Hello,

We run the thin-film rooms for a group of university laboratories and need an iron sputtering target: the round, consumable plate that sits in a 3 inch magnetron gun and is worn away to coat wafers. We use about 500 a year and call them off in lots of about 50.

It has to suit guns of several makes. All have a flat, water-cooled seat in a round recess of 76.4 to 77.2 mm. A screwed clamp ring, centred on the recess, holds the target down by its edge; ring bores run from 70.2 to 74.2 mm. Rings and shields are set for a front face 3.18 mm above the seat, give or take 0.1 mm. The guns have the high-strength magnet set meant for magnetic metals, and the discharge must light and hold steady.

We run up to 300 W DC in argon, after pumping down to 5e-6 mbar. With a poor joint to the seat the target may reach 180 °C, and it must not jam in the recess. Whatever is in or on the target ends up in our films, so no more than 0.2% of its metal may be anything but iron.

Students change the targets in gloves, with only the gun's own screws to undo. It should not be possible to fit one the wrong way.

This is a middle-priced consumable. Purity comes before price, but we do throw them away. A small metal-cutting shop will make them. It won't pay for dies at this volume, and its lathe has no pressure pads for holding thin work from the front.

Regards

---

## What the gun asks of the disc

The gun already supplies the clamp, cooling, magnets and seals. The target has to carry heat, lie flat, stay free in its recess and be nearly pure iron. The cases that size it are:

- **Heat:** 300 W at the front face. I rate the disc at 350 W for margin. Over a 76.2 mm face (45.6 cm²) that is 350 / 45.6 = 7.7 W/cm².
- **Hot fit:** the largest disc in the smallest recess, 76.4 mm. I take 200 °C instead of 180 °C.
- **Grip:** the smallest disc pushed to one side of the widest recess, 77.2 mm, under the widest ring bore, 74.2 mm.
- **Clamping:** the ring presses the edge straight down onto the seat, so the disc is in plain compression there.

## One metal through, or iron on copper?

The height is fixed at 3.18 mm, but it need not all be iron. Iron draws the magnets' field sideways, and only what is left over can hold the plasma in front of it. Thin iron therefore lights more easily.

| Layout | For | Against |
|---|---|---|
| Solid iron, 3.18 mm | One piece, one joint to the seat, most depth to wear | Shunts the most magnetic flux |
| 1.5 mm iron soldered with indium to 1.68 mm copper | Once saturated, shunts about 1.5 / 3.18 = 47% as much flux as solid iron | Indium melts at 157 °C, below the 180 °C case; copper lies under the wear groove |
| 1.5 mm iron on a loose 1.68 mm copper disc | Same flux, no solder | A second dry joint in the heat path; two loose pieces that can be stacked wrongly |

If 0.5 mm is left under the groove, solid iron offers 2.68 mm of depth and the thin disc 1.0 mm. The guns have high-strength magnets, so I choose solid iron and accept that lighting has to be proved in each make of gun.

Screw holes or a stepped rim would add nothing, since the ring already holds a plain edge. Holes would also trap gas.

## A diameter with little room either way

**Upper limit.** Iron grows about 12 millionths per kelvin. From 20 to 200 °C a 76.2 mm disc grows 76.2 × 0.000012 × 180 = 0.165 mm, to 76.365 mm. That leaves 0.035 mm on the diameter in a cold 76.4 mm recess.

**Lower limit.** With the disc pushed fully aside, the ring overlaps its far edge by (D − 74.2)/2 − (77.2 − D)/2 = D − 75.7 mm. The edge chamfer comes off that. With a 0.3 mm chamfer, a disc of 76.0 mm would have no flat left under the ring.

So the disc is 76.2 mm, the usual 3 inch size, with a tolerance of +0/−0.1 mm. At 76.1 mm the worst flat under the ring is 0.10 mm.

## Edges and faces

Both edges have a 0.3 mm × 45° chamfer, with a tolerance of +0/−0.1 mm. The front one leaves no sharp edge to cut gloves. The back one is the same, so either face can lie on the seat and a new disc cannot be fitted upside down. A 0.5 mm chamfer would leave no flat under the ring in the worst case above.

The flat back is 75.6 mm across, so (75.6 / 76.2)² = 98.4% of the disc's area bears on the seat.

The joint to the seat governs temperature, not the iron:

- Through the iron at 350 W: 76,700 W/m² × 0.00318 m / 80 W/mK = 3 K.
- Across the dry joint, at an estimated 1,000 W/m²K: 76,700 / 0.984 / 1,000 = 78 K.

Flatness therefore matters more than thickness. Each face is held in a 0.05 mm band that also controls parallelism, with a finish of Ra 0.8 µm. Thickness then falls between 3.155 and 3.205 mm, well inside the clamp's ±0.1 mm. The rim only keeps the disc roughly central, so Ra 1.6 µm is enough there and on the chamfers.

## Metal and route

| Piece | Count | Metal | Process |
|---|---|---|---|
| Target | 1 | Vacuum-melted iron plate, 99.9% minimum, with melt certificate | Laser-cut blank, turned in two set-ups, both faces ground, cleaned for vacuum |

The shop has no cutting data for pure iron. The parts list names the certified iron and adds a note to use the cutting data of DC01, an unalloyed steel that cuts alike. DC01 may hold up to 0.8% of other elements, so it must never be the plate that is cut.

The face stays bare. Plating, paint or oil would go into the film.

**Blank.** At 500 a year, circles are laser-cut 1 to 2 mm over size, and the cut edge is turned away.

**Plate thickness.** The disc is turned to 3.38 mm, leaving 0.1 mm a side for grinding, and 0.5 mm of skin comes off the front. From 5 mm plate that leaves 5 − 0.5 − 3.38 = 1.12 mm for the collet to grip. From 4 mm plate it would leave 0.12 mm, too little to grip, so without pressure pads the rim would have to be turned in two halves. The extra metal becomes chips.

**Turning.** The first set-up faces the front, cuts its chamfer and turns the rim. The disc is then turned over into soft jaws, which hold the plain rim while the gripped land is faced off and the second chamfer cut. Both chamfers are turned at 0.35 mm, so that grinding brings them to 0.25 mm, midway in the 0.2 to 0.3 mm they need. Iron smears, so tools must be sharp and flooded.

**Grinding.** A magnetic chuck holds iron without clamps, but it also pulls a bowed disc flat. Light passes with the disc turned over between them keep the bow out. I avoid lapping, because loose grit can bed into soft iron.

**Mass.** 14,480 mm³ × 0.00787 g/mm³ = 114 g.

## Bought items and fitting

The disc needs nothing bought but its certified plate, a dry, sealed bag to pack it in, and a lifter for fitting it. The seat, ring, screws, magnets and shield belong to the gun.

There is nothing to assemble. To fit the disc:

1. Isolate the supply and vent the chamber.
2. Take off the shield and the ring, draw out the spent disc with the lifter of step 3, and wipe the seat.
3. Lower the new disc in with a lifter that holds it by its front face, and keep fingers off the rim and seat, as the magnets' pull could crush one. The lifter must be supplied for fitting and removal, leave nothing on the face, and have its hold tested against the strongest gun with both a new and a deeply worn disc, as the groove may break its grip.
4. Centre it by eye, moving it with the lifter, then take the lifter off, fit the ring and tighten its screws crosswise.
5. Refit the shield and check that the target is not shorted to earth.

## Verdict against the brief

| Target | Verdict |
|---|---|
| Free in 76.4 to 77.2 mm recesses at 180 °C | Met: 0.035 mm left on the diameter even at 200 °C |
| Held by rings of 70.2 to 74.2 mm bore | Met only if centred by hand, with up to 0.65 mm of flat under the widest ring for the smallest disc; pushed fully aside, 0.10 mm is left at the largest chamfer allowed |
| Front 3.18 ± 0.1 mm above the seat | Met: 3.155 to 3.205 mm |
| 300 W DC | To be tested: rated 350 W, about 80 K above the seat if the joint estimate holds |
| Discharge lights and holds steady | To be tested in each make of gun |
| At most 0.2% other than iron | Met with the certified iron plate that the parts list names, 0.1% at most; DC01 cut by mistake could miss it |
| 5e-6 mbar | To be tested: specified for 1e-6 mbar, with no holes, crevices or coat |
| Cannot be fitted wrongly, gun's own screws only | Met for a new disc: alike on both sides, no fasteners of its own; missed for a part-worn disc, which can be refitted wrongly and must go back groove up |
| Changed by students in gloves | Missed until there is a proven lifter: the pull of the strongest gun has to be measured, and a lifter found that holds against it on both a new and a deeply worn disc |
| 500 a year in lots of 50, no dies, no pressure pads | Met on tooling: the route needs neither; the time per lot is not worked out |
| Middle price | Not costed; certified iron costs more than steel plate |

The weak spots that remain:

- **Magnetic load.** Ordinary guns take only 1 to 2 mm of iron. This disc depends on the high-strength magnets. If a gun won't light or hold steady with it, the iron must be made thinner, with copper under it to keep the front at 3.18 mm.
- **Wasted metal.** The groove deepens faster as the iron thins. I estimate that only 5 to 15% of the disc is used before it must be changed.
- **Narrow grip.** With the widest ring and recess, a chamfer cut 0.1 mm too large uses up the last flat. Centring the disc by hand restores about 0.65 mm all round. Both chamfers are therefore held between 0.2 and 0.3 mm, which keeps 76.1 − 75.7 − 0.3 = 0.10 mm of flat without it.
- **Rust.** Bare iron rusts readily. Each disc is packed in its own dry, sealed bag, and after each venting the oxide must be sputtered off behind a closed shutter.
- **Mix-up of metal.** DC01 looks the same on the bench as the certified iron, and the parts list mentions it for cutting data, so the certificate must travel with the lot.
- **Part-worn discs.** A flat, round seat can't stop one going back groove down, so this need stays missed unless every target is scrapped once it is taken out. Would you do that?

The model that follows has no lifter, and nothing to stop a part-worn disc going back groove down. No student should fit a target before the lifter has passed its test.

design.py (build123d, millimetres) builds the pieces and their assembly, and ends with product, the parts list, where each made piece names the folder of its shop programs. Its other words: order: each copy with the way it comes from, and how far; part_of: the larger machine; yearly: how many are made in a year; spec: the ratings, loads, sizes and flows of such a product; tolerances: datums, sizes and fits that matter, by piece.

FILE: design.py
"""Iron sputtering target: one solid disc for the clamped cathode of a 3 inch magnetron gun."""
from build123d import *

DIAMETER = 76.2  # standard target 76.2 x 3.18: the rim centres in a gun seat of 76.4 to 77.2
THICKNESS = 3.18  # from the cooled seat to the clamp ring
CHAMFER = 0.3  # at 45 degrees
CHAMFER_UNDER = 0.1  # and nothing over: only 0.1 of flat is left under the widest ring with the disc pushed aside
DIAMETER_UNDER = 0.1  # and nothing over: the disc grows 0.17 at 200 C and must stay free in the tightest seat
FLATNESS = 0.05  # and parallelism, of both faces: either may pass the heat and current to the seat
FACE_RA, RIM_RA = 0.8, 1.6  # microns, on the ground faces and the turned rim and chamfers
CELSIUS = [20, 200]  # rated range; about 110 at full power on a dry clamped seat

PURITY = 99.9  # percent of iron at least: the rest is sputtered into the film with it
METAL = f"pure iron {PURITY} min, vacuum melted, with melt certificate"  # the plate to order; no steel may replace it
MATERIAL = f"certified pure iron {PURITY} min (cutting data: steel DC01)"


def make_target():
    """The back face lies on z = 0 and the sputtering face looks up."""
    with BuildPart() as target:
        with BuildSketch():
            Circle(DIAMETER / 2)
        extrude(amount=THICKNESS)
        # Edge of the sputtering face: clears the corner of the clamp ring
        chamfer(target.faces().sort_by(Axis.Z)[-1].edges(), CHAMFER)
        # Plain flat back with the same edge, so that either face can lie on the seat
        chamfer(target.faces().sort_by(Axis.Z)[0].edges(), CHAMFER)
    return target.part


if __name__ == "__main__":
    target = make_target()
    assembly = Compound(children=[
        Location((0, 0, 0)) * target,  # Target-1
    ])

product = {
    "name": "Iron circular sputtering target",
    "yearly": 500,
    "part_of": "magnetron sputter gun",  # seat, clamp ring, magnets, cooling and seals are the gun's
    "pieces": {"Target": {"folder": "target", "material": MATERIAL, "finish": "brushed steel"}},  # bare pure iron, faces with the grinder's one-way grain, rim turned
    "order": [{"put": ["Target-1"]}],
    "spec": {
        "size": [DIAMETER, DIAMETER, THICKNESS],
        "grams": 114,
        "purity": METAL,
        "mates": [["Target-1", f"target {DIAMETER}", [0, 0, 0], [0, 0, -1]]],
        "vacuum": ["Target-1"],
        "mbar": 1e-6,  # base pressure; it sputters in about 0.005 mbar of argon
        "bake_c": 150,
        "wetted": ["Target-1"],  # by argon only; the cooling water stays in the gun
        "meets": ["Ar plasma"],
        "range_c": CELSIUS,
        "celsius": CELSIUS,
        "watts": 350,  # DC, 7.7 W/cm2 on a water-cooled seat; iron this thick needs a gun with high-strength magnets
    },
    "tolerances": {"Target": {
        "general": "ISO 2768-mK",
        "datums": [[0, 0, 0], [DIAMETER / 2, 0, THICKNESS / 2]],  # back face, rim
        "features": [
            {"at": [DIAMETER / 2, 0, THICKNESS / 2], "size": [-DIAMETER_UNDER, 0], "ra": RIM_RA},
            # Width of the chamfer on each edge
            *({"at": [(DIAMETER - CHAMFER) / 2, 0, z], "size": [-CHAMFER_UNDER, 0], "ra": RIM_RA}
              for z in (CHAMFER / 2, THICKNESS - CHAMFER / 2)),
            # The same band on each face holds flatness, parallelism and thickness together
            *({"at": [0, 0, z], "place": FLATNESS / 2, "ra": FACE_RA} for z in (0, THICKNESS)),
        ],
    }},
}
